**Hand-over after the visit to the disc sorting line**

The customer inspects ground metal discs and wants to stop doing it by hand. They need a small six-axis robot arm with a suction tool. It stands on a shelf beside a conveyor, picks up a disc, shows it to a camera and sets it down on the other side. Other plants would buy the same arm, so plan for 3,000 a year.

What it must do:
- Carry 5 kg at the tool flange, with a reach of 704 mm from the base axis to the wrist centre.
- Turn the base through at least 300°. Base, shoulder and elbow must reach 300°/s, the wrist axes 400°/s.
- Return to a taught point within ±0.05 mm.
- Lift flat discs of 60 mm and more, up to 0.5 kg. The cell supplies vacuum, 0.6 bar below ambient, through an 8 mm hose.

What it meets:
- The shelf has four M10 threads on a 160 mm square. The base, without its connectors, may cover 230 x 230 mm.
- Two fitters lift it into place, so 32 kg at most with the tool.
- Tools fit ISO 9409-1-31.5-4-M5.
- A separate cabinet feeds and controls it: 200 V three-phase for the motors, 24 V and 5 V for the rest. Compressed air comes at 0.5 MPa in a 4 mm hose.
- Later grippers need at least four switched air outlets and six signal lines on the forearm.

Coolant is sprayed nearby and the cell is hosed down, so they ask for IP67. Apart from the vacuum hose, they want no loose lines outside the arm. It must know its position after a weekend without power.

Works cost should stay near 7,000 euros without the cabinet.

## Design

### What 5 kg at 704 mm asks of each joint

1. **Arm lengths.** The shoulder axis lies 75 mm ahead of the base axis, the upper arm is 300, and the forearm runs 320 forward and 75 above the elbow. Reach is 75 + 300 + √(320² + 75²) = 704 mm. The flange face lies 80 beyond the wrist centre.

2. **Strain wave reducers on all six axes.** ±0.05 mm at 704 mm is 15 arcseconds. A planetary gear with one arcminute of play would already move the tool 0.2 mm.

3. **Two motor sizes.** Three 400 W motors drive J1 to J3 and three 100 W motors drive the wrist. Buying two types in quantity serves the cost aim.

| Axis | Payload's share, N m | Drive, rated / peak, N m | Motor at rated axis speed, rpm |
|---|---|---|---|
| J1 | 5 x 0.784² x 30 rad/s² = 92 | 82 / 178 | 5,820 |
| J2 | 5 x 9.81 x 0.709 = 35 | 87 / 204 | 5,830 |
| J3 | 5 x 9.81 x 0.409 = 20 | 52 / 107 | 6,150 |
| J4, J5 | 5 x 9.81 x 0.08 = 3.9 | 18 / 44, 18 / 40 | 6,250, 6,000 |
| J6 | none if centred | 7 / 23 | 6,120 |

   The motors allow 6,500 rpm. With the links' own weight I estimate 83 N m at J2 and 36 at J3. J2 has little to spare, so every kilogram beyond the shoulder counts.

4. **A larger bearing under J1.** One crossed roller bearing carries the whole arm. It has a 98 mm pitch circle and a static rating of 42 kN, so it bears 42 x 98 / 2 = 2,060 N m. I estimate 710 N m in an emergency stop with J1 and J2 at full speed.

5. **Screwed hubs that hold by friction.** J2 is the tightest: twelve M4 at 4.5 N m give 5.6 kN each, and 12 x 5.6 kN x 0.15 x 36 mm = 360 N m against a 204 N m peak.

### Where six motors can sit

6. **J1 motor beside the axis.** A motor on the axis would save a belt, but would block the only sheltered way for the cables. It stands 55 mm to the side and drives a hollow reducer.

7. **J2 motor inside the arm.** The upper arm's barrel is 140 wide and holds the 98 mm motor on the joint axis, without a belt. The turret grips the arm from both sides: reducer left, ball bearing right, with a 72 mm bore there for the cables.

8. **J3 motor low in the arm.** At the elbow, its 1.53 kg would sit 160 mm further out and add 1.53 x 9.81 x 0.16 = 2.4 N m to J2. A belt carries the drive up instead.

9. **J6 motor in the forearm.** In the wrist, its 0.51 kg would sit 156 mm further out, where J2 can least bear it, and its wires would have to pass J5. A belt, a shaft on the J5 axis and a mitre pair do it with nothing wired beyond J5. The price is that J5 also turns J6 slightly, which the controller corrects.

10. **Hard stops.** At J1 a 15 mm buffer meets an 8 mm lug at radius 71, with (7.5 + 4) / 71 rad = 9.3° left of the half turn. The stop is at ±170.7°, beyond the ±170° of travel.

### Wires and air through turning joints

11. **Loose wires, long free lengths.** The harness has 500 mm free through J1, 216 at J2, 360 at J3 and 410 at J4. J1 twists it 170 / 0.5 = 340°/m, J4 190 / 0.41 = 460°/m. A jacketed multicore would be forced to twist as one body, so single fine wires, thin screened pairs and one air hose cross the joints.

12. **Valves in the forearm.** Four or more switched air lines would all have to twist inside J4's 15 mm tube with the wires. One hose feeds a block of three 5/2 valves instead, which serves six M5 outlets.

13. **Battery-backed absolute encoders.** Four AA cells behind a small cover keep the count.

### Hollow links at 3,000 a year

14. **Cored castings for the links.** An upper arm milled from solid needs a 134 x 157 x 407 mm block, 23 kg of aluminium. Gravity dies with sand cores give closed hollow links in A356-T6 with walls of about 5 mm, and little more than seats, faces and holes is machined. High-pressure die casting would crush the sand cores.

15. **Forearm as box and side plate.** The wrist sits between two prongs, so one must come off. Both castings then need no cores.

16. **Die-cast covers.** Five dies make six A380 covers, because one forearm cover fits both sides. Screw holes are cast, so no milling follows.

17. **Sheet and turned parts.** Flat plates are laser cut; this volume does not pay for stamping tools. One 24-tooth pulley serves five places.

### Keeping coolant out

18. **Joints.** Covers press 1 mm nitrile gaskets to 0.8. The idle sides have lip seals. O-rings squeezed 25% lie under the J1 reducer and the turret lid. Around J1 a lip stands inside the turret's skirt, and water that passes it falls into a gutter with three drains.

### Lifting the disc

19. **A 44 mm bellows cup.** Its 38 mm mouth pulls 1,134 mm² x 0.06 MPa = 68 N. With the cup hanging at 0.74 m, J1 at 350°/s gives 28 m/s² inward and its ramp of 30 rad/s² gives 22 m/s² sideways, together 36. With friction of 0.5 the disc then needs 0.5 x (9.81 + 36 / 0.5) = 41 N. Wet with coolant, at a friction of about 0.2, it needs 0.5 x (9.81 + 36 / 0.2) = 95 N and would fly off. With this tool the controller is therefore set to keep a level disc to 11 m/s², which takes 0.5 x (9.81 + 11 / 0.2) = 32 N, and a tilted one to 2.9 m/s², which at the worst tilt takes 0.5 x (9.81 + 2.9) x √(1 + 1 / 0.2²) = 32 N.

20. **Outside hose.** It is strapped to a bracket on the elbow, sized for a 50 N snag: 50 x 31 / (2 x 7) = 111 N on each screw bends the wings at 111 x 13 / 15 = 96 MPa, and 5052-H32 yields at 160.

### Making

- Link castings: cast, heat treated, milled, painted.
- Pulleys: 6061 aluminium, turned, toothed on the mill, anodised.
- Bevel shaft, its sleeve and the tool flange: C45 steel, turned.
- Gaskets: cut on steel-rule dies.
- Bought: motors, reducers, belts, bearings, seals, mitre gears, valves, connectors, buffers, cup, screws.

### Assembly and service

1. Fit the J1 motor with its belt on, lower the reducer into the loop, then bolt on the turret.
2. Lower the upper arm between the ears; fit the J2 reducer from the left, then motor and idle hub from the right.
3. Fit the elbow and J3 drive. Build wrist and forearm on the bench, then bolt them to the elbow.
4. Press hub dowels into bare castings only, so no press force passes a reducer bearing.
5. Feed the harness up from the base, slide the cable member home, and close the covers.
6. In service, cells are reached by four screws and belts are tightened in slotted motor mounts.

### Check against the brief

- **5 kg:** not yet shown at the flange face, as J2's estimated 83 N m come within a tenth of its rated 87. They must be worked out from the finished links' masses; above 87, J2 needs a larger reducer. Loads further out are derated.
- **704 mm reach:** met.
- **Base turn:** met, 340°.
- **Speeds:** met for each axis by its drive's rating, 350 to 400°/s and 450 to 720°/s. With the arm stretched and J1 and J2 both fast, the controller slows them to spare the J1 bearing. Missed with any disc on the cup, as the controller cannot tell a wet one from a dry one: at full reach it holds J1 to √(11 / 0.74) = 3.85 rad/s, or 220°/s, and J2, with the wrist 0.629 m from its axis, to √(11 / 0.629) = 4.18 rad/s, or 240°/s, both short of the 300°/s asked. A tilted one is slower still: it also holds J3, with the wrist 0.329 m from its axis, to √(2.9 / 0.329) = 2.97 rad/s, or 170°/s, and J4 and J5, which can swing the disc 0.244 m from the wrist centre, to √(2.9 / 0.244) = 3.45 rad/s, or 198°/s, short of the 300 and 400°/s asked; does that suit the line? At full rating the J2 and J3 reducers take about 5,830 and 6,670 rpm, which may exceed stock grease limits. The order therefore names the input speed that each reducer must bear, 5,900 rpm at J2 and 6,800 at J3; their maker has still to confirm the grease.
- **±0.05 mm:** to be tested.
- **Discs:** missed near the ends of J4 and J6, where the hose can kink and drop the disc, until those ends are locked out. Elsewhere 68 N against 41 N dry at full speed, or 32 N wet at the limited acceleration; to be tested on real discs, wet ones too. An emergency stop drops the brakes and may exceed that acceleration; its pull on a wet disc has to be worked out before release. If the cup would lose the disc, the cabinet must slow the axes within that limit before it cuts the drives and drops the brakes.
- **Mass:** met, 27.7 kg with tool and foot bolts.
- **Base area:** met, about 199 x 198 mm without connectors.
- **Shelf threads, tool flange, cabinet supply, air inlet:** met, with M10 bolts on a 160 mm square, four M5 on 31.5 mm, inlet pins for 200, 24 and 5 V, and a 4 mm push-in union.
- **Gripper lines:** met, ten signal lines and six outlets, which switch in three alternating pairs.
- **IP67:** to be tested. The exhaust and the long gaps between cover screws, up to about 120 mm on the upper arm's belt cover, are the doubtful places. How far that cover bows between screws is still to be calculated, and screws added if the gasket opens. Water could enter the valves through a silencer, so the exhaust has a check valve that opens only outward, and is louder for it.
- **No loose lines but the vacuum hose:** met.
- **Position without power:** met by the cells: a weekend takes 64 h x 0.2 mA = 13 mAh of some 2,000.
- **Cost:** not costed; quotes and works' hours have yet to be summed against the 7,000 euros. Two motor types, shared pulleys, cast links and laser-cut plates serve it.

Trade-offs, and what stays open:
- The vacuum hose bends and twists too tightly when J4 or J6 is near its ends, and a kink would drop the disc. Those ends must be locked out for this tool before the first arm ships; how much travel is left has to be tested. The model does not yet have this lockout.
- Buffers hold peak torque (at J2 204 N m / 68 mm x 14 mm / 94 mm³ = 450 MPa in the M12 stud, which yields at 900), but are renewed after a crash at speed.
- The bevel shaft has 3 mm keys where the standard gives 2, to share the motors' pulley.
- Heavy sections of turret, upper arm and cable member may hide shrinkage voids, so the first castings are cut open.
- Some milled edges have no chamfer and must be broken by hand.

design.py (build123d, millimetres) builds the pieces and their assembly, and ends with product, the parts list, where each made piece names the folder of its shop programs. Its other words: bodies: what moves as one, the first standing still; joins: how the copies of a body hold; joints: a tree, each at 0 in the pose drawn; couples: gears, screws, belts and cables; cables: drawn only; order: each copy with the way it comes from, and how far; show: about six seconds of the product at work; stands: false if it is held, hung or bolted down; mounted: what a wall, door or bench holds; yearly: how many are made in a year; spec: the ratings, loads, sizes and flows of such a product; drives: what moves each axis; tools: tool points with their payload; harnesses: wires and cables with their ends, holds and runs, cut to length; tolerances: datums, sizes and fits that matter, by piece. Part 1 of 4:

FILE: design.py
"""Six-axis table-top robot arm, 5 kg payload, 704 mm reach, with a suction tool.

Each link is drawn in its own frame: X forward, Y to the robot's left, Z up, with the upper arm upright and the forearm level.
"""
import math
from functools import cache
from typing import NamedTuple

from build123d import *


# ---------------------------------------------------------------- drawing conventions
# An outline is a list of circles (u, v, radius), anticlockwise, with a taut line round them; a negative radius is a hollow corner.
# Places are (x, y) on top and bottom faces, (x, z) on the sides, (y, z) at front and rear.


def top(z): return Plane((0, 0, z), (1, 0, 0), (0, 0, 1))
def bottom(z): return Plane((0, 0, z), (1, 0, 0), (0, 0, -1))
def left(y): return Plane((0, y, 0), (1, 0, 0), (0, 1, 0))
def right(y): return Plane((0, y, 0), (1, 0, 0), (0, -1, 0))
def front(x): return Plane((x, 0, 0), (0, 1, 0), (1, 0, 0))
def rear(x): return Plane((x, 0, 0), (0, 1, 0), (-1, 0, 0))
def flank(side, y): return left(y) if side > 0 else right(-y)


def polar(radius, angle, about=(0, 0)):
    return about[0] + radius * math.cos(math.radians(angle)), about[1] + radius * math.sin(math.radians(angle))


def bolt_circle(d, angles, about=(0, 0)):
    return [polar(d / 2, a, about) for a in angles]


def spaced(count):
    return tuple((k + 0.5) * 360 / count for k in range(count))


def grid(us, vs):
    return [(u, v) for u in us for v in vs]


def disc(at, radius):
    return [(*at, radius)]


def slot(at, width, travel, angle=0):
    return [(*polar(s * travel / 2, angle, at), width / 2) for s in (-1, 1)]


def rounded(*corners):
    """The outline of a polygon whose corners (u, v, radius) are rounded."""
    circles = []
    for k, (u, v, radius) in enumerate(corners):
        a, b = ((Vector(*corners[(k + s) % len(corners)][:2]) - Vector(u, v)).normalized() for s in (-1, 1))
        sine = b.cross(a).Z
        centre = Vector(u, v) + (a + b) * (radius / abs(sine))
        circles.append((centre.X, centre.Y, math.copysign(radius, sine)))
    return circles


def oblong(u0, u1, v0, v1, radius):
    return rounded((u0, v0, radius), (u1, v0, radius), (u1, v1, radius), (u0, v1, radius))


def seen(plane, places):
    """Places or circles in the plane's own coordinates."""
    return [(u, -v, *rest) for u, v, *rest in places][::-1] if sum(plane.y_dir) < 0 else list(places)


def tangents(outline, inset=0):
    """The straight spans of an outline, from each circle to the next."""
    circles = [(Vector(u, v), r - inset) for u, v, r in outline]
    spans = []
    for (p, r), (q, s) in zip(circles, circles[1:] + circles[:1]):
        out = (q - p).normalized().rotate(Axis.Z, -math.degrees(math.acos((r - s) / (q - p).length)))
        spans.append((p + out * r, q + out * s))
    return spans


def taut(outline, inset=0):
    """The closed line of an outline, drawn in by inset."""
    if len(outline) == 1:
        return Wire.make_circle(outline[0][2] - inset, Plane(Vector(outline[0][:2])))
    spans = tangents(outline, inset)
    return Wire([edge for (a, b), (c, _) in zip(spans, spans[1:] + spans[:1]) for edge in (Edge.make_line(a, b), Edge.make_tangent_arc(b, b - a, c))])


def on_rim(outline, places, inset):
    """The places moved onto the line that runs inset inside an outline."""
    line = taut(outline, inset)
    return [(round(p.X, 1), round(p.Y, 1)) for p in (line.closest_points(Vector(*at))[0] for at in places)]


class Facing(NamedTuple):
    """A face cut right across the piece."""
    plane: Plane


class Pocket(NamedTuple):
    """Outlines milled down to a floor, from height above it."""
    plane: Plane
    outlines: list
    height: float


class Bore(NamedTuple):
    """A flat-bottomed round seat. One that fits is H7 and has a lead-in."""
    plane: Plane
    places: list
    d: float
    depth: float
    fit: bool = False


class Groove(NamedTuple):
    """A ring milled about the plane's origin, between two diameters."""
    plane: Plane
    inner: float
    outer: float
    depth: float


class Teeth(NamedTuple):
    """A toothed outline, milled all round down to a floor."""
    plane: Plane
    outline: list
    height: float


class Holes(NamedTuple):
    """Holes of one size. kind: clear, tap (blind), tap through or ream."""
    plane: Plane
    places: list
    d: float
    depth: float
    kind: str = "clear"


def zero_notch(face, about, radius, angle, length=3):
    """A notch in the rim of a joint's face, its bottom at this radius. At zero it lines up with its fellow on the next link."""
    return Pocket(face.offset(-length), [slot(polar(radius + NOTCH, angle, about), NOTCH, NOTCH, angle)], length)


class Motor(NamedTuple):
    """An AC servo motor with brake and encoder; the flange face is at z = 0 and the sockets face +x."""
    square: float
    corner_d: float
    pcd: float
    pilot: float
    shaft: float
    shaft_length: float
    stator: float
    brake: float
    encoder: float
    cap: float
    sockets: tuple


class Reducer(NamedTuple):
    """A strain wave unit; the back of its outer ring is at z = 0 and the face of its hub at z = length."""
    d: float
    ring: float
    length: float
    hub: float
    cup: float
    ring_pcd: float
    ring_screw: int
    ring_angles: tuple
    hub_pcd: float
    hub_screw: int
    hub_angles: tuple
    spigot: tuple
    shaft: tuple
    nose: tuple = ()
    race: tuple = ()
    dowel_angles: tuple = ()


class Pulley(NamedTuple):
    """A toothed pulley; its flanged end is at z = 0."""
    pitch: int
    teeth: int
    bore: float
    length: float
    screw: int


def centres(a, b, belt):
    """The distance between two pulleys that a belt of this length gives."""
    free = belt - a.pitch * (a.teeth + b.teeth) / 2
    return (free + math.sqrt(free ** 2 - 2 * (a.pitch * (a.teeth - b.teeth) / math.pi) ** 2)) / 4


# ---------------------------------------------------------------- axes
SHOULDER = (75, 330)
UPPER_ARM = 300
FOREARM_RISE = 75
FOREARM = 320
FLANGE_FACE = 80
CENTRE, ELBOW, ROLL, WRIST = (0, 0), (0, UPPER_ARM), (0, FOREARM_RISE), (FOREARM, 0)
POSE = {"J1": -17, "J2": 30, "J3": 19, "J4": 0, "J5": 41, "J6": -25}
# The controller keeps each axis within its travel. Buffers meet J1, J2 and J3 within 1 degree beyond it and hold the drives' peak torque;
# one that is hit at speed bends, and is renewed.
TRAVEL = {"J1": (-170, 170), "J2": (-60, 140), "J3": (-175, 71), "J4": (-190, 190), "J5": (-120, 120), "J6": (-360, 360)}

# ---------------------------------------------------------------- shop sizes
WALL, DIE_WALL, STOCK, FORE_STOCK = 5, 2.5, 1.5, 1.2
DRAFT, CORE_DRAFT, BLEND = 1, 3, 4
LEAD_IN, PLAY, PRESS, GAP = 0.5, 0.04, 0.01, 1
SEAM, GASKET = 0.8, 1  # a gasket as squeezed and as cut
RIM = 5.5  # from a cover's edge to its screws
RECESS_R = 4.5
NOTCH = 6  # the gauge pin that is laid across a joint to master its axis
O_RING, O_RING_GROOVE = (90, 2), (90, 95.4, 1.5)  # bore and cord; the groove squeezes it 25% and is filled to 78%
DOWEL = (4, 10)
# A hub's dowel is pressed into the bare casting, over an anvil, and slides into the reducer, whose bearing so takes no press force
HUB_DOWEL_SEAT, HUB_DOWEL_HOLE = (DOWEL[0] - PRESS, 5), 5.5  # diameter and depth in the casting; depth in the hub
PIN_SLIP = {4: 4.03, 5: 5.03}  # the reamed hole in the piece that slides onto a pressed pin
WASHERS = {3: (7, 0.5, 3.2), 4: (9, 0.8, 4.3)}  # ISO 7089: outside, thickness, bore
TOOTHED_WASHER = (8, 0.5, 4.3)  # DIN 6797 A, pressed flat
PITCH = {2: 0.4, 3: 0.5, 4: 0.7, 5: 0.8, 6: 1, 10: 1.5, 12: 1.75, 16: 1.5}
CLEAR = {3: 3.4, 4: 4.5, 5: 5.5, 10: 11}
CAP_HEAD = {3: (5.5, 2.5), 4: (7, 3), 5: (8.5, 4)}  # ISO 4762: head and key
HEX_HEAD = (18.4, 6.4, 16)  # ISO 4017 M10: corners, height and flats
BUTTON_HEAD = (7.6, 2.2, 2.5)  # ISO 7380 M4: head, height and key

# ---------------------------------------------------------------- drives
# Motor flanges and shafts, belts and bearings have catalogue sizes.
# Motors and reducers are short builds for robots, whose lengths and bolt circles are ordered to these sizes
LARGE = Motor(60, 78, 70, 50, 14, 25, 52, 26, 20, 44, ((-9, 10.2, 7.2), (8, 14.2, 4.8)))  # sockets: y, width, height
SMALL = Motor(40, 54, 46, 30, 8, 18, 34, 20, 16, 32, ((-6, 8.8, 6.8), (6, 9.2, 4.5)))
MOTOR_FLANGE, MOTOR_PILOT, SOCKET_BACK, SOCKET_DEPTH = 6, 2.5, 9, 6
# Parallel keys by shaft: width, radius of the key's top and of the keyway's. Small servo motors have a 3 key on their 8 shaft,
# and so has the bevel shaft, which takes the same pulley; the 25 shaft is hollow, and its wall has room for no deeper one.
KEYS = {8: (3, 5.2, 5.4), 14: (5, 9, 9.3), 25: (3, 13.7, 13.9)}
# spigot and nose: diameter, height. shaft: diameter, bore, from z, to z. race: pitch circle and half diagonal of the rollers.
# J1 carries the whole arm on one bearing, so its gear is built into a larger one, with the 8 mm rollers of an 80 x 120 x 16 crossed roller ring.
J1_UNIT = Reducer(124, 17, 28, 86, 62, 116, 4, spaced(12), 70, 4, spaced(12), (80, 11), (38, 29, -23, 27), race=(98, 5.5), dowel_angles=(0,))
J2_UNIT = Reducer(107, 16, 30, 86, 62, 98, 4, spaced(12), 72, 4, tuple(range(0, 360, 30)), (80, 3), (38, 0, -2, 29))
J3_UNIT = Reducer(90, 14, 28, 70, 50, 82, 3, spaced(12), 60, 4, spaced(8), (60, 4), (14, 0, -3, 58))
J4_UNIT = Reducer(80, 14, 29, 60, 42, 72, 3, tuple(range(-120, 121, 30)), 52, 3, spaced(8), (44, 3), (25, 19, -2, 52), dowel_angles=(0,))
J5_UNIT = Reducer(80, 11, 15, 60, 42, 72, 3, spaced(12), 52, 3, spaced(8), (62, 3), (8, 0, -2, 34), (24, 3))
J6_UNIT = Reducer(73, 19, 20, 54, 35, 65, 3, tuple(a + b for a in spaced(4) for b in (-18, 0, 18)), 47, 3, tuple(range(0, 360, 60)), (44, 3), (11, 0, -37, 18), (24, 2))
HUB_THREAD = {3: 8, 4: 11}
J6_SEAMS = (7, 12)  # between the stacked rings of the J6 unit
LARGE_PULLEY, J1_PULLEY, J3_PULLEY = Pulley(5, 26, 14, 13, 3), Pulley(5, 32, 38, 13, 3), Pulley(5, 24, 14, 13, 3)
SMALL_PULLEY, J4_PULLEY = Pulley(3, 24, 8, 10, 2), Pulley(3, 40, 25, 10, 2)  # a set screw is as wide as a groove and sunk in its root, so the teeth stay whole
PULLEY_BOSS, PULLEY_FLANGE, PULLEY_LIP, TIP_STOCK = 1.5, 3, 2, 0.1
J1_WEB, J1_WEB_BORE, J1_PULLEY_SCREWS = 3, 28, bolt_circle(33.5, spaced(6))  # the J1 pulley is bolted to the end of its hollow shaft; all others are keyed
HTD = {5: (0.57, 9, 1.7), 3: (0.38, 6, 1.2)}  # pitch line, belt width and back
HTD_GROOVE, HTD_FLARE = {5: (2.16, 1.56, 0.5), 3: (1.28, 0.91, 0.3)}, 7  # HTD 5M and 3M: depth, root radius, tip radius; degrees that each flank opens
BELTS = {"J1": (J1_PULLEY, LARGE_PULLEY, 255), "J3": (J3_PULLEY, LARGE_PULLEY, 445), "J4": (J4_PULLEY, SMALL_PULLEY, 207),
         "J5": (SMALL_PULLEY, SMALL_PULLEY, 282), "J6": (SMALL_PULLEY, SMALL_PULLEY, 384)}
SPAN = {axis: centres(*belt) for axis, belt in BELTS.items()}
PULLEY_AT = {"J1": 138, "J3": 85, "J4": 47, "J5": 40, "J6": -40}  # the driven pulley's flanged end, along its axis
TENSION, J1_TENSION = 2, 4  # travel of a motor in its slots
BEARINGS = {"6816": (80, 100, 10), "6812": (60, 78, 10), "6805": (25, 37, 7), "30/8": (8, 22, 11)}
# The idle side of a joint: bearing and lip seal are pressed into one seat. The journal is g6 and has no shoulder, so the reducer alone locates the link.
SEAL_WIDTH, SEAL_GAP = {"6816": 7, "6812": 7, "6805": 5}, 0.5
SEATS = {number: (BEARINGS[number][1] - 2 * PRESS, seal + SEAL_GAP + BEARINGS[number][2]) for number, seal in SEAL_WIDTH.items()}
JOURNALS = {number: BEARINGS[number][0] - 0.02 for number in SEAL_WIDTH}
MITRE_MODULE, MITRE_TEETH, MITRE_FACE, MITRE_BACK, MITRE_HUB, MITRE_SCREW = 1.25, 20, 5, 23, 18, 19
SHIM = (14, 0.3, 8)  # DIN 988, behind each mitre gear; chosen from 0.1 to 0.5, to bring the apex within 0.05 of the other axis
BUFFER_D, BUFFER_H, BUFFER_SCREW, BUFFER_STUD, BUFFER_BOSS = 15, 14, 12, 18, 12
TIE_WIDTH, TIE_FOOT, TIE_HOLE, TIE_HEIGHT, TIE_SHEET, TIE_HEAD = 10, 23, 17, 27, 2, (28, 6)
LONG_TIE_HEIGHT = 70
TUBE_FLANGE, TUBE_FLANGE_T, RING_TERMINAL = 44, 2, 0.8
J1_CABLE_WAY = 40

# ---------------------------------------------------------------- base
FOOT, FOOT_RELIEF, FOOT_TOP, FOOT_PAD, FOOT_PITCH = 190, 6, 15, 30, 160
FOOT_BOLT, FOOT_WASHER = 30, 2
FOOT_DATUM = 94  # the front and right edges are milled, and set against three pins in the shelf
BASE_R, BASE_TOP_R, BASE_TOP, DECK, BASE_FLOOR, BASE_OPENING = 89, 86, 151, 138, 11, 78
BASE_RIM, BOX_HALF, BOX_TOP, BASE_FACE, FACE_WALL = 156, 68, 136, 96, 8  # a 24 socket passes between the box and the rear foot bolts
BATTERY_HALF, BATTERY_TOP, BATTERY_Z, BATTERY_BOX = 45, 100, 58, (61, 65, 17)
PLATE, TAPPED_PLATE, BOTTOM_SHEET, BOTTOM_R, BOTTOM_PCD = 3, 4, 2, 92, 171
FOOT_HOLES = grid((-FOOT_PITCH / 2, FOOT_PITCH / 2), (-FOOT_PITCH / 2, FOOT_PITCH / 2))
BOTTOM_SCREWS = bolt_circle(BOTTOM_PCD, spaced(12))
PANEL, PANEL_WINDOW, PANEL_ROWS = oblong(-64, 64, 18, 130, 5), oblong(-53, 53, 28, 118, 9), (24, 84, 124)
PANEL_SCREWS = grid((-58.5, 58.5), PANEL_ROWS[:2]) + grid((-47, 47), PANEL_ROWS[2:]) + grid((0,), PANEL_ROWS[::2])
BATTERY_LID, BATTERY_WINDOW, BATTERY_SCREWS = oblong(-43, 43, 19, 97, 5), oblong(-31, 31, 25, 91, 5.5), grid((-37, 37), (25, 91))
HOLDER_SEAT, HOLDER_FLOOR, HOLDER_PITCH, HOLDER_BAR = BASE_FACE - BATTERY_BOX[2], 3, 56, (10, 7)  # the holder is screwed to a cast bar
HOLDER_SCREWS = bolt_circle(HOLDER_PITCH, (90, 270), (0, BATTERY_Z))
CELL_X, CELL_D, CELL_LENGTH = (-21.75, -7.25, 7.25, 21.75), 14.3, 50.3
INLET, AIR_INLET, AIR_THREAD = (0, 52), (-30, 96), 10
INLET_FLANGE, INLET_BODY, INLET_CUTOUT, INLET_PITCH = (113, 43), (93.5, 43), (86, 35), (103, 32)  # size 16 B housing
INLET_FLANGE_T, INLET_HEIGHT, HOOD_HEIGHT = 4, 27, 52
INLET_SCREWS = grid(*((c - p / 2, c + p / 2) for c, p in zip(INLET, INLET_PITCH)))
J1_BELT_ANGLE, POST_END, POST_R = 150, 115, 5.5
J1_MOTOR = polar(SPAN["J1"], J1_BELT_ANGLE)
J1_POSTS, BOARD_POSTS, EARTH_POSTS = [(-68, -15), (-45, -14), (4, 40), (-8, 50)], grid((30, 66), (-25, 25)), [(-22, -60), (2, -62)]
J1_TIE_ANGLE, J1_TIE_R = 240, 10
J1_TIE_SCREW = polar(J1_TIE_R + TIE_HOLE, J1_TIE_ANGLE)
J1_PLATE = [(*J1_POSTS[0], 8.5), (*J1_TIE_SCREW, 7), (0, 0, -14), (*J1_POSTS[2], 8.5), (*J1_POSTS[3], 8.5), (*polar(LARGE.pcd / 2, 135, J1_MOTOR), 6)]
BOARD, BOARD_T = oblong(25, 71, -30, 30, 3), 1.6
EYEBOLTS = grid((-88,), (-57, 57))  # for DIN 580 M6: a 20 collar, and a 36 eye that turns clear of the barrel
STOP_R, STOP_LUG = 71, 8
J1_BUFFER, J1_NOTCH = (-STOP_R, 0), (BASE_TOP_R - 1.5, 120)
# A lip on the rim rises inside the turret's skirt. What water passes it falls into a gutter, 6 below the reducer's seat, and runs out of three drains
LIP_D, LIP_HEIGHT, GUTTER, DRAIN_D = (161, 165), 5, 145, 6
LIP_TOP, DRAIN_Z = BASE_RIM + LIP_HEIGHT, GUTTER + DRAIN_D / 2 - 0.5
BASE_CUTS = {
    "bolt holes": Holes(top(FOOT_TOP), FOOT_HOLES, CLEAR[10], FOOT_TOP + 2 * STOCK),
    "lip": Facing(top(LIP_TOP)),
    "rim": Groove(top(LIP_TOP), LIP_D[1], LIP_D[1] + 21, LIP_HEIGHT),
    "reducer seat": Bore(top(BASE_RIM + STOCK), [CENTRE], J1_UNIT.d + 1, BASE_RIM + STOCK - BASE_TOP),
    "buffer seat": Bore(top(BASE_RIM + STOCK), [J1_BUFFER], BUFFER_D + 3, STOCK),
    "reducer pilot": Bore(top(BASE_TOP), [CENTRE], J1_UNIT.spigot[0], BASE_TOP - DECK + 1, True),
    "O-ring groove": Groove(top(BASE_TOP), *O_RING_GROOVE),
    "reducer threads": Holes(top(BASE_TOP), bolt_circle(J1_UNIT.ring_pcd, J1_UNIT.ring_angles), 4, 9.2, "tap"),
    "buffer thread": Holes(top(BASE_RIM), [J1_BUFFER], BUFFER_SCREW, BUFFER_STUD + 0.5, "tap"),
    "J1 zero notch": zero_notch(top(BASE_RIM), CENTRE, *J1_NOTCH),
    "eyebolt seats": Bore(top(BOX_TOP + 1), EYEBOLTS, 21, 2),
    "eyebolt threads": Holes(top(BOX_TOP - 1), EYEBOLTS, 6, 15, "tap"),
    "foot pads": Facing(bottom(0)),
    "datum edges": Pocket(bottom(FOOT_TOP + 1), [slot(polar(FOOT_DATUM + 8.5, a), 17, FOOT, a + 90) for a in (0, -90)], FOOT_TOP + 1),
    "bottom plate seat": Bore(bottom(FOOT_RELIEF - STOCK), [CENTRE], 2 * BOTTOM_R + 4, STOCK),
    "bottom plate threads": Holes(bottom(FOOT_RELIEF), BOTTOM_SCREWS, 4, 7, "tap"),
    "motor plate and earth seats": Bore(bottom(POST_END - STOCK), [*J1_POSTS, *EARTH_POSTS], 2 * POST_R + 3, STOCK),
    "board seats": Bore(bottom(POST_END - STOCK), BOARD_POSTS, 2 * POST_R + 3, STOCK),
    "post threads M4": Holes(bottom(POST_END), [*J1_POSTS, *EARTH_POSTS], 4, 10, "tap"),
    "post threads M3": Holes(bottom(POST_END), BOARD_POSTS, 3, 8, "tap"),
    "panel face": Facing(rear(-BASE_FACE)),
    "panel window": Pocket(rear(FACE_WALL + 1 - BASE_FACE), [PANEL_WINDOW], FACE_WALL + 1),
    "panel threads": Holes(rear(-BASE_FACE), PANEL_SCREWS, 4, FACE_WALL, "tap through"),
    "rear drains": Bore(rear(-BASE_TOP_R), grid((-24, 24), (DRAIN_Z,)), DRAIN_D, 16),
    "side drain": Bore(left(BASE_TOP_R + 1), [(0, DRAIN_Z)], DRAIN_D, 13),
    "battery face": Facing(left(BASE_FACE)),
    "battery window": Pocket(left(HOLDER_SEAT), [BATTERY_WINDOW], BATTERY_BOX[2]),
    "holder threads": Holes(left(HOLDER_SEAT), HOLDER_SCREWS, 3, HOLDER_BAR[1], "tap through"),
    "battery threads": Holes(left(BASE_FACE), BATTERY_SCREWS, 4, FACE_WALL, "tap through"),
}

# ---------------------------------------------------------------- turret
SKIRT_Z, SKIRT_TOP, SKIRT_TOP_R = BASE_RIM + GAP, 260, 81
J1_FACE = BASE_TOP + J1_UNIT.length
TURRET_UNDER, TURRET_FLOOR = 176, 188
EAR = [(*SHOULDER, 65), (-26, 218, 20), (-34, 194, 12), (60, 192, 10)]
EAR_IN, EAR_SEAT, EAR_OUT, EAR_BORE = 71, 81, 97, 88
EAR_SCREWS = on_rim(EAR, [(66, 188), (102, 258), (134, 338), (106, 381), (44, 381), (-2, 300), (-39, 222), (-38, 190)], RIM)
EAR_COVER = {-1: 19, 1: 12}  # height of the right and left cover
FORK = rounded((80, 200, 6), (200, 200, 6), (200, 420, 6), (-100, 420, 6), (-100, 213, 6), (50, 253, 8), (79, 224, 4))
SKIRT_ROOF = rounded((-100, 130, 5), (100, 130, 5), (100, 202, 5), (49, 250, 8), (-100, 209, 5))
BEAM_ROOM = rounded((-39, TURRET_FLOOR, 3), (61, TURRET_FLOOR, 4), (74, 219, 6), (48, 246, 6), (-39, 222, 4))
SKIRT_POCKET = rounded((-90, 170, 3), (-55, 170, 3), (-45, 220, 4), (-90, 208, 3))
LID_SLOPE, LID_Z, LID_OPENING = 15, 241, 82  # the lid is screwed down metal to metal over an O-ring
LID_PLANE = Plane((0, 0, LID_Z)).rotated((0, -LID_SLOPE, 0))
LID, LID_SCREWS = oblong(-51, 51, -52, 52, 22), grid((-26, 26), (-46, 46))  # a driver on the front pair passes 10 behind the barrel
EAR_SEAM = (1.2, 0.6, 215)  # width, depth and top of the seam between the right ear and the beam, which are cast as one
EAR_TIE, EAR_EARTH, EAR_LEAN, TIE_BAR = (18, 258), (78, 258), 65, 8
J2_RING_SCREWS = bolt_circle(J2_UNIT.ring_pcd, J2_UNIT.ring_angles, SHOULDER)
IDLE_ANGLES = spaced(6)
J2_STOP_R, J2_STOP_ANGLE = 68, 253  # the buffer stands inside the left ear, under the barrel
J2_BUFFER = polar(J2_STOP_R, J2_STOP_ANGLE, SHOULDER)
J2_NOTCH, J2_PAD, J2_PAD_LENGTH = (66, 120), (113, 132), 13  # radius and angle; the pad on the right ear lies between two angles
TURRET_CUTS = {
    "skirt rim": Facing(bottom(SKIRT_Z)),
    "room for the lip": Groove(bottom(SKIRT_Z), LIP_D[0] - 3 * GAP, LIP_D[1] + 2 * GAP, LIP_HEIGHT),
    "J1 zero notch": zero_notch(bottom(SKIRT_Z), CENTRE, *J1_NOTCH),
    "reducer pilot": Bore(bottom(TURRET_UNDER), [CENTRE], J1_UNIT.hub, J1_FACE - TURRET_UNDER, True),
    "tube seat": Bore(bottom(J1_FACE), [CENTRE], TUBE_FLANGE, TUBE_FLANGE_T),
    "cable way": Bore(bottom(J1_FACE + TUBE_FLANGE_T), [CENTRE], J1_CABLE_WAY, 9),
    "hub holes": Holes(bottom(J1_FACE), bolt_circle(J1_UNIT.hub_pcd, J1_UNIT.hub_angles), CLEAR[4], TURRET_FLOOR - J1_FACE),
    "hub dowel holes": Holes(bottom(J1_FACE), bolt_circle(J1_UNIT.hub_pcd, J1_UNIT.dowel_angles), *HUB_DOWEL_SEAT, "ream"),
    "hub screw seats": Bore(top(TURRET_FLOOR + STOCK), bolt_circle(J1_UNIT.hub_pcd, J1_UNIT.hub_angles), WASHERS[4][0] + 1, STOCK),
    "left rim": Facing(left(EAR_OUT)),
    "reducer seat": Bore(left(EAR_OUT), [SHOULDER], J2_UNIT.d, EAR_OUT - EAR_SEAT, True),
    "hub passage": Bore(left(EAR_SEAT), [SHOULDER], EAR_BORE, 11),
    "reducer threads": Holes(left(EAR_SEAT), J2_RING_SCREWS, 4, EAR_SEAT - EAR_IN, "tap through"),
    "buffer thread": Holes(left(EAR_IN + BUFFER_STUD), [J2_BUFFER], BUFFER_SCREW, BUFFER_STUD, "tap through"),
    "left cover threads": Holes(left(EAR_OUT), EAR_SCREWS, 4, 9, "tap"),
    "right rim": Facing(right(-EAR_OUT)),
    "idle hub seat": Bore(right(-EAR_OUT), [SHOULDER], J2_UNIT.d, EAR_OUT - EAR_SEAT),
    "idle hub passage": Bore(right(-EAR_SEAT), [SHOULDER], EAR_BORE, 11),
    "tie and earth seats": Bore(right(-EAR_SEAT - STOCK), [EAR_TIE, EAR_EARTH], 20, STOCK),
    "J2 zero notch": zero_notch(right(-EAR_IN - J2_PAD_LENGTH), SHOULDER, *J2_NOTCH, J2_PAD_LENGTH + 0.5),
    "idle hub threads": Holes(right(-EAR_SEAT), bolt_circle(J2_UNIT.ring_pcd, IDLE_ANGLES, SHOULDER), 4, EAR_SEAT - EAR_IN, "tap through"),
    "tie and earth threads": Holes(right(-EAR_SEAT), [EAR_TIE, EAR_EARTH], 4, 6.5, "tap"),
    "right cover threads": Holes(right(-EAR_OUT), EAR_SCREWS, 4, 9, "tap"),
    "lid seat": Pocket(LID_PLANE, [[(u, v, radius + 2) for u, v, radius in LID]], STOCK),
    "lid O-ring groove": Groove(LID_PLANE, *O_RING_GROOVE),
    "lid threads": Holes(LID_PLANE, LID_SCREWS, 4, 8.5, "tap"),
}

# ---------------------------------------------------------------- upper arm
BARREL_R, BARREL_HALF, HUB_R = 59, EAR_IN - GAP, 48
ADAPTER_D, ADAPTER_T, ADAPTER_ANGLES = 110, 10, tuple(range(0, 360, 30))
ADAPTER_Y, J2_FACE = BARREL_HALF - ADAPTER_T, EAR_SEAT + J2_UNIT.ring - J2_UNIT.length
WAIST = rounded((0, -68, 30), (46, -66, 14), (64, 0, 170), (46, 66, 14), (0, 68, 30), (-46, 66, 14), (-64, 0, 170), (-46, -66, 14))
WAIST_TOP = 122
ARM = [(*ELBOW, HUB_R), (-37, 122, 23), (0, 122, 30), (37, 122, 23)]
ARM_RIGHT, PRONG_IN, J3_FACE, BELT_FLOOR, ARM_LEFT, ARM_CROWN = 75, 67, 69, 76, 82, 107
CROWN = (150, 190, 5)  # the covers' radius across, the height of their summit, their fall at each end
CHEST_TOP = [(-70, 186), (0, 189), (44, 187), (70, 168)]
CHEST_BACK = [(-6, 191, 60), (-70, 127, 62)]  # x, z, half width
SCOOP_R, SCOOP_FOOT, SCOOP_LEAN = 75, (60, 112), 17
CHEST_ROOM = rounded((-54, 106, 12), (0, 97, 20), (54, 106, 12), (50, 172, 6), (40, 182, 6), (-6, 183, 6), (-54, 136, 8))
ARM_WINDOW = rounded((-38, 106, 10), (38, 106, 10), (34, 174, 10), (-8, 174, 10), (-38, 144, 10))
MEMBER_SCREWS = on_rim(ARM, grid((-51, 51), (108, 175)), RIM + 0.5)
MEMBER_DOWELS = [(-48, 130), (48, 140)]
BELT_COVER_SCREWS = on_rim(ARM, [*grid((-53, 53), (114, 235)), (-24, 336), (24, 336)], RIM)
MEMBER_WALL, MEMBER_SEAT, MEMBER_RECESS, COVER_SEAT, MEMBER_BORE = 3.5, 8, 0.7, 5, 53
J3_MOTOR = (0, UPPER_ARM - SPAN["J3"])
J3_SLOTS = bolt_circle(82, spaced(4), J3_MOTOR)
J3_PLATE = [(*polar(41 if a % 90 else 34, a, J3_MOTOR), 7.5) for a in range(0, 360, 45)]
J3_WINDOW = [(*polar(29, a, J3_MOTOR), 11.5) for a in range(0, 360, 90)]
ARM_TIE, ARM_TIE_LEAN = (-48, 76), 30  # y, z of the cast bar that the harness is tied to
ARM_EARTH = (29, 115)  # on an ear in the window's corner
J2_ENDS, J2_LUG_R = [J2_STOP_ANGLE + end for end in TRAVEL["J2"]], 76  # at each end the buffer runs square into a seat in a lug
UPPER_ARM_CUTS = {
    "belt cover face": Facing(left(ARM_LEFT)),
    "left barrel end": Bore(left(BARREL_HALF + STOCK), [CENTRE], 2 * BARREL_R + 4, STOCK),
    "adapter seat": Bore(left(BARREL_HALF), [CENTRE], ADAPTER_D, ADAPTER_T, True),
    "motor plate seat": Pocket(left(BELT_FLOOR), [[(x, z, r + TENSION / 2) for x, z, r in J3_PLATE]], STOCK),
    "hub screw seat": Bore(left(BELT_FLOOR + STOCK), [ELBOW], 72, STOCK),
    "shaft passage": Bore(left(BELT_FLOOR), [ELBOW], 30, 10),
    "buffer seats": Bore(left(BARREL_HALF), bolt_circle(2 * J2_STOP_R, J2_ENDS), BUFFER_D + 1, BUFFER_H + 2),
    "adapter threads": Holes(left(ADAPTER_Y), bolt_circle(J2_UNIT.ring_pcd, ADAPTER_ANGLES), 4, 8, "tap"),
    "motor plate threads": Holes(left(BELT_FLOOR), J3_SLOTS, 4, 7.5, "tap"),
    "cover threads": Holes(left(ARM_LEFT), BELT_COVER_SCREWS, 4, 9, "tap"),
    "hub holes": Holes(left(BELT_FLOOR), bolt_circle(J3_UNIT.hub_pcd, J3_UNIT.hub_angles, ELBOW), CLEAR[4], 9),
    "member face": Facing(right(-ARM_RIGHT)),
    "right barrel end": Bore(right(-BARREL_HALF - STOCK), [CENTRE], 2 * BARREL_R + 4, STOCK),
    "bearing seat": Bore(right(-BARREL_HALF), [CENTRE], *SEATS["6816"], True),
    "reducer pilot": Bore(right(PRONG_IN), [ELBOW], J3_UNIT.hub, J3_FACE - PRONG_IN, True),
    "member threads": Holes(right(-ARM_RIGHT), MEMBER_SCREWS, 5, 9, "tap"),
    "earth thread": Holes(right(-ARM_RIGHT), [ARM_EARTH], 4, 8, "tap through"),
    "J2 zero hole": Bore(right(-BARREL_HALF), [polar(J2_NOTCH[0] + NOTCH / 2, J2_NOTCH[1])], NOTCH, 5.5),
    "dowel holes": Holes(right(-ARM_RIGHT), MEMBER_DOWELS, 4, 5, "ream"),
}
ELBOW_HUB = PRONG_IN - GAP
MEMBER_FACE, JOURNAL_END = ARM_RIGHT, ELBOW_HUB - SEATS["6812"][1]  # the member is a prong of the fork, and is bolted on metal to metal
ELBOW_PIN_SEAT, ELBOW_PIN_D, J3_NOTCH = 10, 64, (45, 180)
MEMBER_CUTS = {
    "hub face": Facing(left(-PRONG_IN)),
    "joint face": Pocket(left(-MEMBER_FACE), [oblong(-72, 72, 80, 192, 12)], STOCK),
    "journal seat": Bore(left(-PRONG_IN), [ELBOW], ELBOW_PIN_D, ELBOW_PIN_SEAT, True),
    "screw holes": Holes(left(-MEMBER_FACE), MEMBER_SCREWS, CLEAR[5], MEMBER_SEAT),
    "J3 zero notch": zero_notch(left(-PRONG_IN), ELBOW, *J3_NOTCH),
    "dowel holes": Holes(left(-MEMBER_FACE), MEMBER_DOWELS, PIN_SLIP[4], 6, "ream"),
}

# ---------------------------------------------------------------- elbow
ELBOW_HALF, ELBOW_HUB_R, NOSE, ELBOW_TOP = 58, 49, 85, 121
ELBOW_SIDE = rounded((-80, -32, 20), (-8, -45, 8), (44, -8, 8), (57, 25, 12), (NOSE + 1, 27, 6), (NOSE + 1, ELBOW_TOP + 1, 6), (10.5, ELBOW_TOP + 1, 8), (-80, 30, 8))
HATCH_SLOPE, HATCH_AT, HATCH_RIM = 43, (-14.5, 0, 59), 6
HATCH_PLANE = Plane(HATCH_AT).rotated((0, -HATCH_SLOPE, 0))
HATCH, HATCH_OPENING = oblong(-89, 89, -ELBOW_HALF, ELBOW_HALF, 6), oblong(-81, 78, -52, 52, 6)
HATCH_SCREWS = [*grid((-76, -4), (-52.5, 52.5)), *grid((80,), (-50, 50))]
HOOD_SIDE, HOOD_LEAN, HOOD_EDGE = [(-92, 0), (74, 0), (69, 19), (-31, 39)], 7, 8
J3_SEAT, J3_BULKHEAD = J3_FACE - J3_UNIT.length, 7
FOREARM_START = 87
J4_FACE, J4_BULKHEAD, NOSE_BORE = FOREARM_START - J4_UNIT.length, (51, 60), 84
J4_MOTOR = (0, FOREARM_RISE - SPAN["J4"])
J4_POSTS, J4_POST_END, ELBOW_TIE = grid((-27, 27), (40,)), 29, (-54, -4)
J4_PLATE = [(16, 4, 6), (27, 40, 6.5), (-27, 40, 6.5), (-16, 4, 6)]
ELBOW_EARTH, ELBOW_EARTH_SEAT = (-72, 30), HATCH_PLANE.offset(-12)  # a boss on the rear tie bar
J4_TIE_BAR = Plane((55, 30, 96), z_dir=(*polar(5, 150), -3))  # it bridges the corner between bulkhead and left wall
J3_BUFFER, BRACKET_SCREWS = polar(70, 38), grid((61,), (-41, 41))
J4_NOTCH, NOSE_RELIEFS, NOSE_RELIEF = (44, 90), [oblong(y, y + 12, 112, 126, 2.7) for y in (-17, 5)], 1.5
ELBOW_CUTS = {
    "left hub face": Facing(left(ELBOW_HUB)),
    "reducer seat": Bore(left(ELBOW_HUB), [CENTRE], J3_UNIT.d + 1, ELBOW_HUB - J3_SEAT),
    "J3 pilot": Bore(left(J3_SEAT), [CENTRE], J3_UNIT.spigot[0], J3_BULKHEAD + 1, True),
    "reducer threads": Holes(left(J3_SEAT), bolt_circle(J3_UNIT.ring_pcd, J3_UNIT.ring_angles), 3, J3_BULKHEAD, "tap through"),
    "buffer thread": Holes(left(ELBOW_HUB), [J3_BUFFER], BUFFER_SCREW, BUFFER_STUD + 0.5, "tap"),
    "right hub face": Facing(right(-ELBOW_HUB)),
    "bearing seat": Bore(right(-ELBOW_HUB), [CENTRE], *SEATS["6812"], True),
    "J3 zero notch": zero_notch(right(-ELBOW_HUB), CENTRE, *J3_NOTCH),
    "nose face": Facing(front(NOSE)),
    "nose reliefs": Pocket(front(NOSE - NOSE_RELIEF), NOSE_RELIEFS, NOSE_RELIEF),
    "J4 zero notch": zero_notch(front(NOSE), ROLL, *J4_NOTCH),
    "J4 pilot": Bore(front(J4_BULKHEAD[1]), [ROLL], J4_UNIT.hub, J4_BULKHEAD[1] - J4_FACE, True),
    "pulley passage": Bore(front(J4_FACE), [ROLL], 44, 9),
    "hub holes": Holes(front(J4_FACE), bolt_circle(J4_UNIT.hub_pcd, J4_UNIT.hub_angles, ROLL), CLEAR[3], J4_FACE - J4_BULKHEAD[0]),
    "hub dowel holes": Holes(front(J4_FACE), bolt_circle(J4_UNIT.hub_pcd, J4_UNIT.dowel_angles, ROLL), *HUB_DOWEL_SEAT, "ream"),
    "hub screw seats": Bore(rear(J4_BULKHEAD[0] - STOCK), bolt_circle(J4_UNIT.hub_pcd, J4_UNIT.hub_angles, ROLL), WASHERS[3][0] + 2, STOCK),
    "motor plate seats": Bore(rear(J4_POST_END - STOCK), J4_POSTS, 2 * POST_R + 2, STOCK),
    "bracket face": Facing(top(ELBOW_TOP)),
    "bracket threads": Holes(top(ELBOW_TOP), BRACKET_SCREWS, 4, 9, "tap"),
    "cover face": Facing(HATCH_PLANE),
    "cover threads": Holes(HATCH_PLANE, HATCH_SCREWS, 4, 8, "tap"),
    "earth seat under the cover": Bore(ELBOW_EARTH_SEAT.offset(STOCK), [ELBOW_EARTH], 13, STOCK),
    "earth thread under the cover": Holes(ELBOW_EARTH_SEAT, [ELBOW_EARTH], 4, 8.5, "tap"),
    "post threads": Holes(rear(J4_POST_END), J4_POSTS, 4, 9, "tap"),
}
BRACKET_X, BRACKET_HALF, BRACKET_TAB, BRACKET_SHEET = (50, 77), 49, (28, 25), 2
BRACKET_EYES, BRACKET_EYE_Z, BRACKET_EYE_D, BRACKET_WING = (-10, 10), 17, 6, 4.5

# ---------------------------------------------------------------- forearm
FORE_TOP, FORK_ROOT = 49, 248
FORE = [(*WRIST, 41), (248, FORE_TOP - 30, 30), (FOREARM_START + 6, FORE_TOP - 6, 6), (FOREARM_START + 6, 6 - FORE_TOP, 6), (248, 30 - FORE_TOP, 30)]
FORE_SPLIT, MOTOR_WALL, PRONG, FORE_SEAM, FORE_CROWN = 28, (33, 38), (37.5, 42), 44, 57
FORE_CORNER = [(97, 33, 3), (116, 33, 5), (118, 42, 3)]  # each corner of the box is filled for a screw, the lower two also for a dowel
FORE_EDGE = [*FORE_CORNER, *[(339 - x, z, r) for x, z, r in FORE_CORNER[::-1]]]
FORE_ROOM = rounded(*[(x, -z, r) for x, z, r in FORE_EDGE], *FORE_EDGE[::-1])
FORE_COVER = [(0.5, 4.8), (14, 9.6), (27, FORE_CROWN - FORE_SEAM - SEAM)]  # the cover's crown: inset, height
HUB_PAD = (30, 45, 8)  # on the left prong's hub: radius, angle, width
FORE_SCREWS = on_rim(FORE, [*grid((93, 196, 259, 299), (-44, 44)), (92, 25), (338, -31), (338, 31), (356, 0)], RIM)
FORE_THREADS = {side: [(x, -side * z) for x, z in FORE_SCREWS] for side in (-1, 1)}  # the left cover is the right one turned over
COVER_PIPS = grid((FOREARM,), (-35, 35))
SIDE_SCREWS, SIDE_DOWELS = grid((104, 235), (-38, 38)), [(111, -41), (228, -41)]
J5_MOTOR, J6_MOTOR = (FOREARM - SPAN["J5"], 0), (FOREARM - SPAN["J6"], 0)
WRIST_LEFT, WRIST_RIGHT = 17, 31
J5_FACE = WRIST_LEFT + J5_UNIT.length
PRONG_HUB, SEAL_BOSS_R, FORK_BLEND, J5_NOTCH = {1: 32, -1: 39}, 23, 8, (36.5, 270)
PORT_PITCH = 15.5
AIR_PORTS = [(123 + k * PORT_PITCH / 2, 22 if k % 2 else 12) for k in range(7)]  # six M5 outlets, plugged until a gripper is piped, and the exhaust
PLUG_SHANK, PORT_THREAD = 4, 8
LABEL_PANELS = [oblong(118, 176, -1, 5, 2.2), oblong(127, 168, 29, 35, 2.2), oblong(180, 193, 10, 24, 2.2), oblong(202, 211, 10, 16, 2.2)]
TOOL_SOCKET, PORT_SEAT, SOCKET_SEAT = (213, -7), 48, 47
# The ports are tapped in a ledge under the roof; cross holes lead from them to its face, where the valve block is screwed onto its seals
VALVE_FACE, VALVE_DEPTH, VALVE_BLOCK, VALVE_SCREWS = 6, 24, (116, 178, 23, 43), [(131, 31), (162, 31)]  # block: x0, x1, z0, z1
AIR_WAY, AIR_WAYS = 2.5, [(x, 38.5) for x, _ in AIR_PORTS]
VALVE_HOSE = 3  # 2.1 bore; it follows a reducing union in the elbow, and is supple enough for J4
VALVE_INLET, VALVE_SOCKET = (137, 0, VALVE_BLOCK[2]), (128, -12, VALVE_BLOCK[2])
FORE_TIE, FORE_EARTH = (120, -23), (112, 16)


def motor_slots(side, at):
    """The seat of a wrist motor in a side wall, slotted to tension its belt."""
    places = bolt_circle(SMALL.pcd, spaced(4), at)
    other = J6_MOTOR if at == J5_MOTOR else J5_MOTOR
    through = (flank(side, MOTOR_WALL[0] - 2), MOTOR_WALL[1] - MOTOR_WALL[0] + 2)
    return {"motor pilot and window": Pocket(through[0], [slot(at, SMALL.pilot + 0.2, TENSION), oblong(other[0] - 19, other[0] + 19, -30, 19, 6.5)], through[1]),
            "motor slots": Pocket(through[0], [slot(p, CLEAR[4], TENSION) for p in places], through[1])}


FOREARM_CUTS = {
    "side plate face": Facing(right(-FORE_SPLIT)),
    "motor face": Pocket(right(MOTOR_WALL[0]), [oblong(138, 240, -24, 24, 8.5)], FORE_STOCK),
    "valve seat": Pocket(right(VALVE_FACE), [oblong(113, 186, 20, 44, 8.5)], VALVE_FACE + FORE_SPLIT),
    "earth seat": Bore(right(MOTOR_WALL[0] - FORE_STOCK), [FORE_EARTH], 24, FORE_STOCK),
    "reducer face": Bore(right(J5_FACE - FORE_STOCK), [WRIST], 68, FORE_STOCK),
    "J5 pilot": Bore(right(J5_FACE), [WRIST], J5_UNIT.nose[0], 9, True),
    "side plate threads": Holes(right(-FORE_SPLIT), SIDE_SCREWS, 4, 12, "tap"),
    "dowel holes": Holes(right(-FORE_SPLIT), SIDE_DOWELS, 4, 5, "ream"),
    "cover face": Facing(left(FORE_SEAM)),
    **motor_slots(1, J5_MOTOR),
    "pulley recess": Bore(left(PRONG[1]), [WRIST], 30, PRONG[1] - PULLEY_AT["J5"]),
    "hub screw seats": Bore(left(PRONG[1]), bolt_circle(J5_UNIT.hub_pcd, J5_UNIT.hub_angles, WRIST), 6.5, PRONG[1] - MOTOR_WALL[1]),
    "hub holes": Holes(left(MOTOR_WALL[1]), bolt_circle(J5_UNIT.hub_pcd, J5_UNIT.hub_angles, WRIST), CLEAR[3], 6),
    "tie and earth threads": Holes(left(MOTOR_WALL[1]), [FORE_TIE, FORE_EARTH], 4, 6, "tap through"),
    "cover threads": Holes(left(FORE_SEAM), FORE_THREADS[1], 4, 8, "tap"),
    "label panels": Pocket(top(PORT_SEAT + 0.2), LABEL_PANELS, 1),
    "port seats": Bore(top(FORE_TOP), AIR_PORTS, 9, FORE_TOP - PORT_SEAT),
    "socket seat": Bore(top(FORE_TOP), [TOOL_SOCKET], 29, FORE_TOP - SOCKET_SEAT),
    "air ports": Holes(top(PORT_SEAT), AIR_PORTS, 5, PORT_THREAD, "tap"),
    "socket thread": Holes(top(SOCKET_SEAT), [TOOL_SOCKET], 16, 5, "tap through"),
    "rear face": Facing(rear(FOREARM_START)),
    "J4 pilot": Bore(rear(FOREARM_START), [CENTRE], TUBE_FLANGE, J4_UNIT.spigot[1] + TUBE_FLANGE_T, True),
    "cable way": Bore(rear(FOREARM_START + 5), [CENTRE], 24, 6),
    "reducer threads": Holes(rear(FOREARM_START), bolt_circle(J4_UNIT.ring_pcd, J4_UNIT.ring_angles), 3, 7, "tap"),
    "J4 zero notch": zero_notch(rear(FOREARM_START), CENTRE, *J4_NOTCH),
    "ledge threads": Holes(right(VALVE_FACE), VALVE_SCREWS, 3, 8, "tap"),
    **{f"ledge ways {k + 1}": Holes(right(VALVE_FACE), AIR_WAYS[k::2], AIR_WAY, AIR_PORTS[k][1] - VALVE_FACE) for k in (0, 1)},
}
SIDE_PLATE_CUTS = {
    "joint face": Facing(left(-FORE_SPLIT)),
    "bearing seat": Bore(left(-FORE_SPLIT), [WRIST], *SEATS["6805"], True),
    "sleeve passage": Bore(left(-FORE_SPLIT - SEATS["6805"][1]), [WRIST], 33, 2.5),
    "J5 zero notch": zero_notch(left(-J5_FACE), WRIST, *J5_NOTCH),
    "motor face": Pocket(left(-MOTOR_WALL[0]), [oblong(138, 240, -24, 24, 8.5)], FORE_STOCK),
    "screw holes": Holes(left(-FORE_SPLIT), SIDE_SCREWS, CLEAR[4], PRONG[1] - FORE_SPLIT),
    "dowel holes": Holes(left(-FORE_SPLIT), SIDE_DOWELS, PIN_SLIP[4], 6, "ream"),
    "cover face": Facing(right(-FORE_SEAM)),
    **motor_slots(-1, J6_MOTOR),
    "hand hole": Pocket(right(2 - MOTOR_WALL[0]), [oblong(102, 138, -28, 28, 8.5)], 7),
    "cover threads": Holes(right(-FORE_SEAM), FORE_THREADS[-1], 4, 8, "tap"),
}

# ---------------------------------------------------------------- wrist
FLANGE_T = 12
WRIST_R, NECK_FACE, NECK_BORE = 41, FLANGE_FACE - FLANGE_T - J6_UNIT.length, 30
SLEEVE_SEAT, SLEEVE_FLANGE, SLEEVE_FLANGE_T, SLEEVE_PCD, SLEEVE_PILOT, WRIST_FLOOR = 24, 64, 3, 55, 30, 17
GREASE_PLUGS = [((-3, 9), WRIST_R - 2.5), ((39, 0), J6_UNIT.d / 2 - 2)]

WRIST_CUTS = {
    "J5 face": Bore(left(J6_UNIT.d / 2), [CENTRE], 2 * WRIST_R + 1, J6_UNIT.d / 2 - WRIST_LEFT),
    "J5 pilot": Bore(left(WRIST_LEFT), [CENTRE], J5_UNIT.spigot[0], 4, True),
    "sleeve pilot": Bore(left(-WRIST_FLOOR), [CENTRE], SLEEVE_PILOT, 9, True),
    "J5 threads": Holes(left(WRIST_LEFT), bolt_circle(J5_UNIT.ring_pcd, J5_UNIT.ring_angles), 3, 10, "tap"),
    "idle face": Bore(right(-J6_UNIT.d / 2), [CENTRE], 2 * WRIST_R + 1, J6_UNIT.d / 2 - WRIST_RIGHT),
    "sleeve seat": Bore(right(-WRIST_RIGHT), [CENTRE], 68, WRIST_RIGHT - SLEEVE_SEAT),
    "J5 zero notch": zero_notch(right(-WRIST_RIGHT), CENTRE, *J5_NOTCH),
    "sleeve threads": Holes(right(-SLEEVE_SEAT), bolt_circle(SLEEVE_PCD, spaced(4)), 3, SLEEVE_SEAT - WRIST_FLOOR, "tap through"),
    "J6 face": Facing(front(NECK_FACE)),
    "J6 pilot": Bore(front(NECK_FACE), [CENTRE], J6_UNIT.spigot[0], 3.5, True),
    "J6 threads": Holes(front(NECK_FACE), bolt_circle(J6_UNIT.ring_pcd, J6_UNIT.ring_angles), 3, 6.8, "tap"),
    **{f"plug seat {k}": Bore(top(z + 2.5), [at], 8, 2.5) for k, (at, z) in enumerate(GREASE_PLUGS, 1)},
    **{f"plug thread {k}": Holes(top(z), [at], 4, 8, "tap") for k, (at, z) in enumerate(GREASE_PLUGS, 1)},
    **{f"grease way {k}": Holes(top(z), [at], 3, 20) for k, (at, z) in enumerate(GREASE_PLUGS[1:], 2)},
}

# ---------------------------------------------------------------- tool flange, ISO 9409-1-31.5-4-M5, and suction tool
FLANGE_COLLAR, ISO_SPIGOT, ISO_RECESS, ISO_RECESS_DEPTH, ISO_PCD = 3, 40, 20, 6, 31.5  # 6 of the spigot stand above the screw heads
ISO_PIN = (ISO_PCD / 2, 0)
TOOL_D, TOOL_PCD, TOOL_ANGLES, TOOL_ADAPTER, TOOL_REGISTER = 60, 48, (0, 90, 180, 270), 11, 2
STEM_D, STEM_DISC, STEM_LENGTH, STEM_FOOT, STEM_FOOT_T, STEM_FOOT_PCD = 27, 10, 87, 38, 12, 39
STEM_HOLE, CUP_DOWELS, CUP_DOWEL_HOLE = 68, [(-12, 0), (12, 4)], 4.2  # the dowels let the cup plate on one way only
CUP_OFFSET, CUP_THREAD, CUP_D, CUP_LENGTH, CUP_FOLDS, CUP_NIPPLE, HOSE_D, FITTING_HEIGHT = 38, 13.16, 44, 46, 4, 15, 8, 28  # the thread is G1/4


# ---------------------------------------------------------------- turned pieces
class Turned(NamedTuple):
    """Steps of (diameter, z at which it ends), outside and inside, upward from z = start. flare: diameter and depth of a cone that opens the bore there."""
    start: float
    outside: list
    inside: list
    chamfer: float = LEAD_IN
    flare: tuple = ()


def tip_diameter(pulley):
    return round(pulley.pitch * pulley.teeth / math.pi - 2 * HTD[pulley.pitch][0], 2)


def pulley_blank(pulley):
    tip = tip_diameter(pulley)
    inside = [(pulley.bore, pulley.length - J1_WEB), (J1_WEB_BORE, pulley.length)] if pulley is J1_PULLEY else [(pulley.bore, pulley.length)]
    return Turned(0, [(pulley.bore + 2.5, PULLEY_BOSS), (round(tip + 2 * PULLEY_LIP), PULLEY_FLANGE), (tip + 2 * TIP_STOCK, pulley.length)], inside, 0.3)


def belt_middle(pulley):
    return (PULLEY_FLANGE + pulley.length) / 2


def tooth_outline(pulley):
    """For each groove a tip radius, the root and a tip radius, with a flared flank between each two."""
    depth, root, tip = HTD_GROOVE[pulley.pitch]
    radius, flank_way = tip_diameter(pulley) / 2, Vector(polar(1, HTD_FLARE))
    centre = Vector(radius - depth + root, 0)
    foot = centre + Vector(polar(root + tip, HTD_FLARE + 90))
    corner = foot + flank_way * (math.sqrt(foot.dot(flank_way) ** 2 + (radius - tip) ** 2 - foot.length ** 2) - foot.dot(flank_way))
    half = math.degrees(math.atan2(corner.Y, corner.X))
    groove = [(radius - tip, -half, tip), (centre.X, 0, -root), (radius - tip, half, tip)]
    return [(*polar(out, angle + k * 360 / pulley.teeth), r) for k in range(pulley.teeth) for out, angle, r in groove]


def pulley_cuts(pulley):
    radius = tip_diameter(pulley) / 2
    cuts = {"teeth": Teeth(top(PULLEY_FLANGE), tooth_outline(pulley), pulley.length - PULLEY_FLANGE)}
    if pulley is J1_PULLEY:
        return cuts | {"screw holes": Holes(top(pulley.length), J1_PULLEY_SCREWS, CLEAR[pulley.screw], J1_WEB)}
    return cuts | {"set screw thread": Holes(front(radius), [(0, belt_middle(pulley))], pulley.screw, round(radius - key_top(pulley.bore), 1), "tap through")}


def key_top(shaft):
    """The key carries the torque; a set screw on its top keeps the wheel from sliding."""
    return KEYS[shaft][1]


# The J1 tube's collar lines the turret's floor and is flared, so that the wires swing on plastic as they leave for their loop
J1_TUBE = Turned(-10, [(J1_CABLE_WAY - 0.5, 0), (TUBE_FLANGE - 0.2, TUBE_FLANGE_T), (26, 61)], [(23, 61)], flare=(36.5, 12))
J4_TUBE = Turned(0, [(TUBE_FLANGE - 0.2, TUBE_FLANGE_T), (18, 60)], [(15, 60)])
J2_ADAPTER = Turned(0, [(ADAPTER_D - 3 * PLAY, ADAPTER_T)], [(LARGE.pilot, J2_FACE - ADAPTER_Y), (J2_UNIT.hub, ADAPTER_T)])
ADAPTER_SEAT, HUB_SCREW_SEAT = 5.6, 4.1  # the hub's screws are sunk under the motor's flange
J2_ADAPTER_CUTS = {
    "counterbores": Bore(top(ADAPTER_T), bolt_circle(J2_UNIT.ring_pcd, ADAPTER_ANGLES), 7.5, ADAPTER_T - ADAPTER_SEAT),
    "screw holes": Holes(top(ADAPTER_SEAT), bolt_circle(J2_UNIT.ring_pcd, ADAPTER_ANGLES), CLEAR[4], ADAPTER_SEAT),
    "hub holes": Holes(top(J2_FACE - ADAPTER_Y), bolt_circle(J2_UNIT.hub_pcd, J2_UNIT.hub_angles), CLEAR[4], J2_FACE - ADAPTER_Y),
    "hub counterbores": Bore(bottom(0), bolt_circle(J2_UNIT.hub_pcd, J2_UNIT.hub_angles), 7.5, HUB_SCREW_SEAT),
    "motor threads": Holes(top(J2_FACE - ADAPTER_Y), bolt_circle(LARGE.pcd, spaced(4)), 4, J2_FACE - ADAPTER_Y, "tap through"),
}
IDLE_FLANGE_T = 5
IDLE_HUB = Turned(BARREL_HALF - SEATS["6816"][1] - GAP - EAR_SEAT, [(JOURNALS["6816"], EAR_IN - EAR_SEAT), (EAR_BORE - 0.6, 0), (106, IDLE_FLANGE_T)],
                  [(72, IDLE_FLANGE_T)], 1)  # its bearing centres it
IDLE_HUB_CUTS = {"screw holes": Holes(top(IDLE_FLANGE_T), bolt_circle(J2_UNIT.ring_pcd, IDLE_ANGLES), CLEAR[4], IDLE_FLANGE_T)}
JOURNAL_LENGTH = PRONG_IN - JOURNAL_END + GAP
ELBOW_JOURNAL = Turned(-ELBOW_PIN_SEAT, [(ELBOW_PIN_D + 0.08, 0), (JOURNALS["6812"], JOURNAL_LENGTH)], [(MEMBER_BORE, JOURNAL_LENGTH)], 1)  # pressed in
# Gear and pulley overhang the bevel shaft's bearing, so it is a double-row angular contact one, which takes their moment.
# Both of its rings are pressed, and the outer one swells the sleeve's journal to size
BEVEL_SLEEVE = Turned(-2, [(SLEEVE_PILOT - PLAY, 0), (SLEEVE_FLANGE, SLEEVE_FLANGE_T), (JOURNALS["6805"] - PRESS, 17)], [(BEARINGS["30/8"][1] - PRESS, 16), (19.5, 17)], 0.3)
BEVEL_SLEEVE_CUTS = {"screw holes": Holes(bottom(0), bolt_circle(SLEEVE_PCD, spaced(4)), CLEAR[3], SLEEVE_FLANGE_T)}
SHAFT_BEARING, SHAFT_SEAT = 29, BEARINGS["30/8"][0] + 0.006  # the seat is turned to the middle of k6
BEVEL_SHAFT = Turned(11, [(7.99, MITRE_BACK + SHIM[1]), (11, SHAFT_BEARING), (SHAFT_SEAT, SHAFT_BEARING + BEARINGS["30/8"][2]), (7.99, 50)], [], 0.3)
SHAFT_KEY, SHAFT_KEY_LENGTH, SHAFT_KEYS = KEYS[8][0], 8, (17.5, 45)
KEY_SEAT = front(key_top(8) - SHAFT_KEY)


def shaft_keyways(*places):
    return {"keyways": Pocket(KEY_SEAT, [slot((0, z), SHAFT_KEY, SHAFT_KEY_LENGTH - SHAFT_KEY, 90) for z in places], 1.8)}


BEVEL_SHAFT_CUTS = shaft_keyways(*SHAFT_KEYS)
TOOL_FLANGE = Turned(0, [(J6_UNIT.hub, FLANGE_COLLAR), (ISO_SPIGOT - 0.02, FLANGE_T)], [(J6_UNIT.nose[0], 2.5), (0, FLANGE_T - ISO_RECESS_DEPTH), (ISO_RECESS, FLANGE_T)])
TOOL_FLANGE_CUTS = {
    "screw holes": Holes(top(FLANGE_COLLAR), bolt_circle(J6_UNIT.hub_pcd, J6_UNIT.hub_angles), CLEAR[3], FLANGE_COLLAR),
    "tool threads": Holes(top(FLANGE_T), bolt_circle(ISO_PCD, spaced(4)), 5, FLANGE_T, "tap through"),
    "pin hole": Holes(top(FLANGE_T), [ISO_PIN], 5, 7, "ream"),
    "J6 zero notch": zero_notch(top(FLANGE_COLLAR), CENTRE, J6_UNIT.hub / 2 - 2, 90, 1),  # against the line on the reducer's ring
}
TOOL_SCREW_SEAT = 5.5
TOOL_RING = Turned(0, [(TOOL_D, TOOL_ADAPTER)], [(ISO_SPIGOT, TOOL_REGISTER), (ISO_RECESS, TOOL_ADAPTER)])
TOOL_RING_CUTS = {
    "counterbores": Bore(top(TOOL_ADAPTER), bolt_circle(ISO_PCD, spaced(4)), 9, TOOL_ADAPTER - TOOL_SCREW_SEAT),
    "screw holes": Holes(top(TOOL_SCREW_SEAT), bolt_circle(ISO_PCD, spaced(4)), CLEAR[5], TOOL_SCREW_SEAT),
    "stem threads": Holes(top(TOOL_ADAPTER), bolt_circle(TOOL_PCD, TOOL_ANGLES), 4, TOOL_ADAPTER, "tap through"),
    "pin hole": Holes(top(TOOL_ADAPTER), [ISO_PIN], PIN_SLIP[5], TOOL_ADAPTER - 1, "ream"),
}
STEM = Turned(-2, [(ISO_RECESS - PLAY, 0), (TOOL_D, STEM_DISC), (STEM_D, STEM_LENGTH - STEM_FOOT_T), (49, STEM_LENGTH)], [])
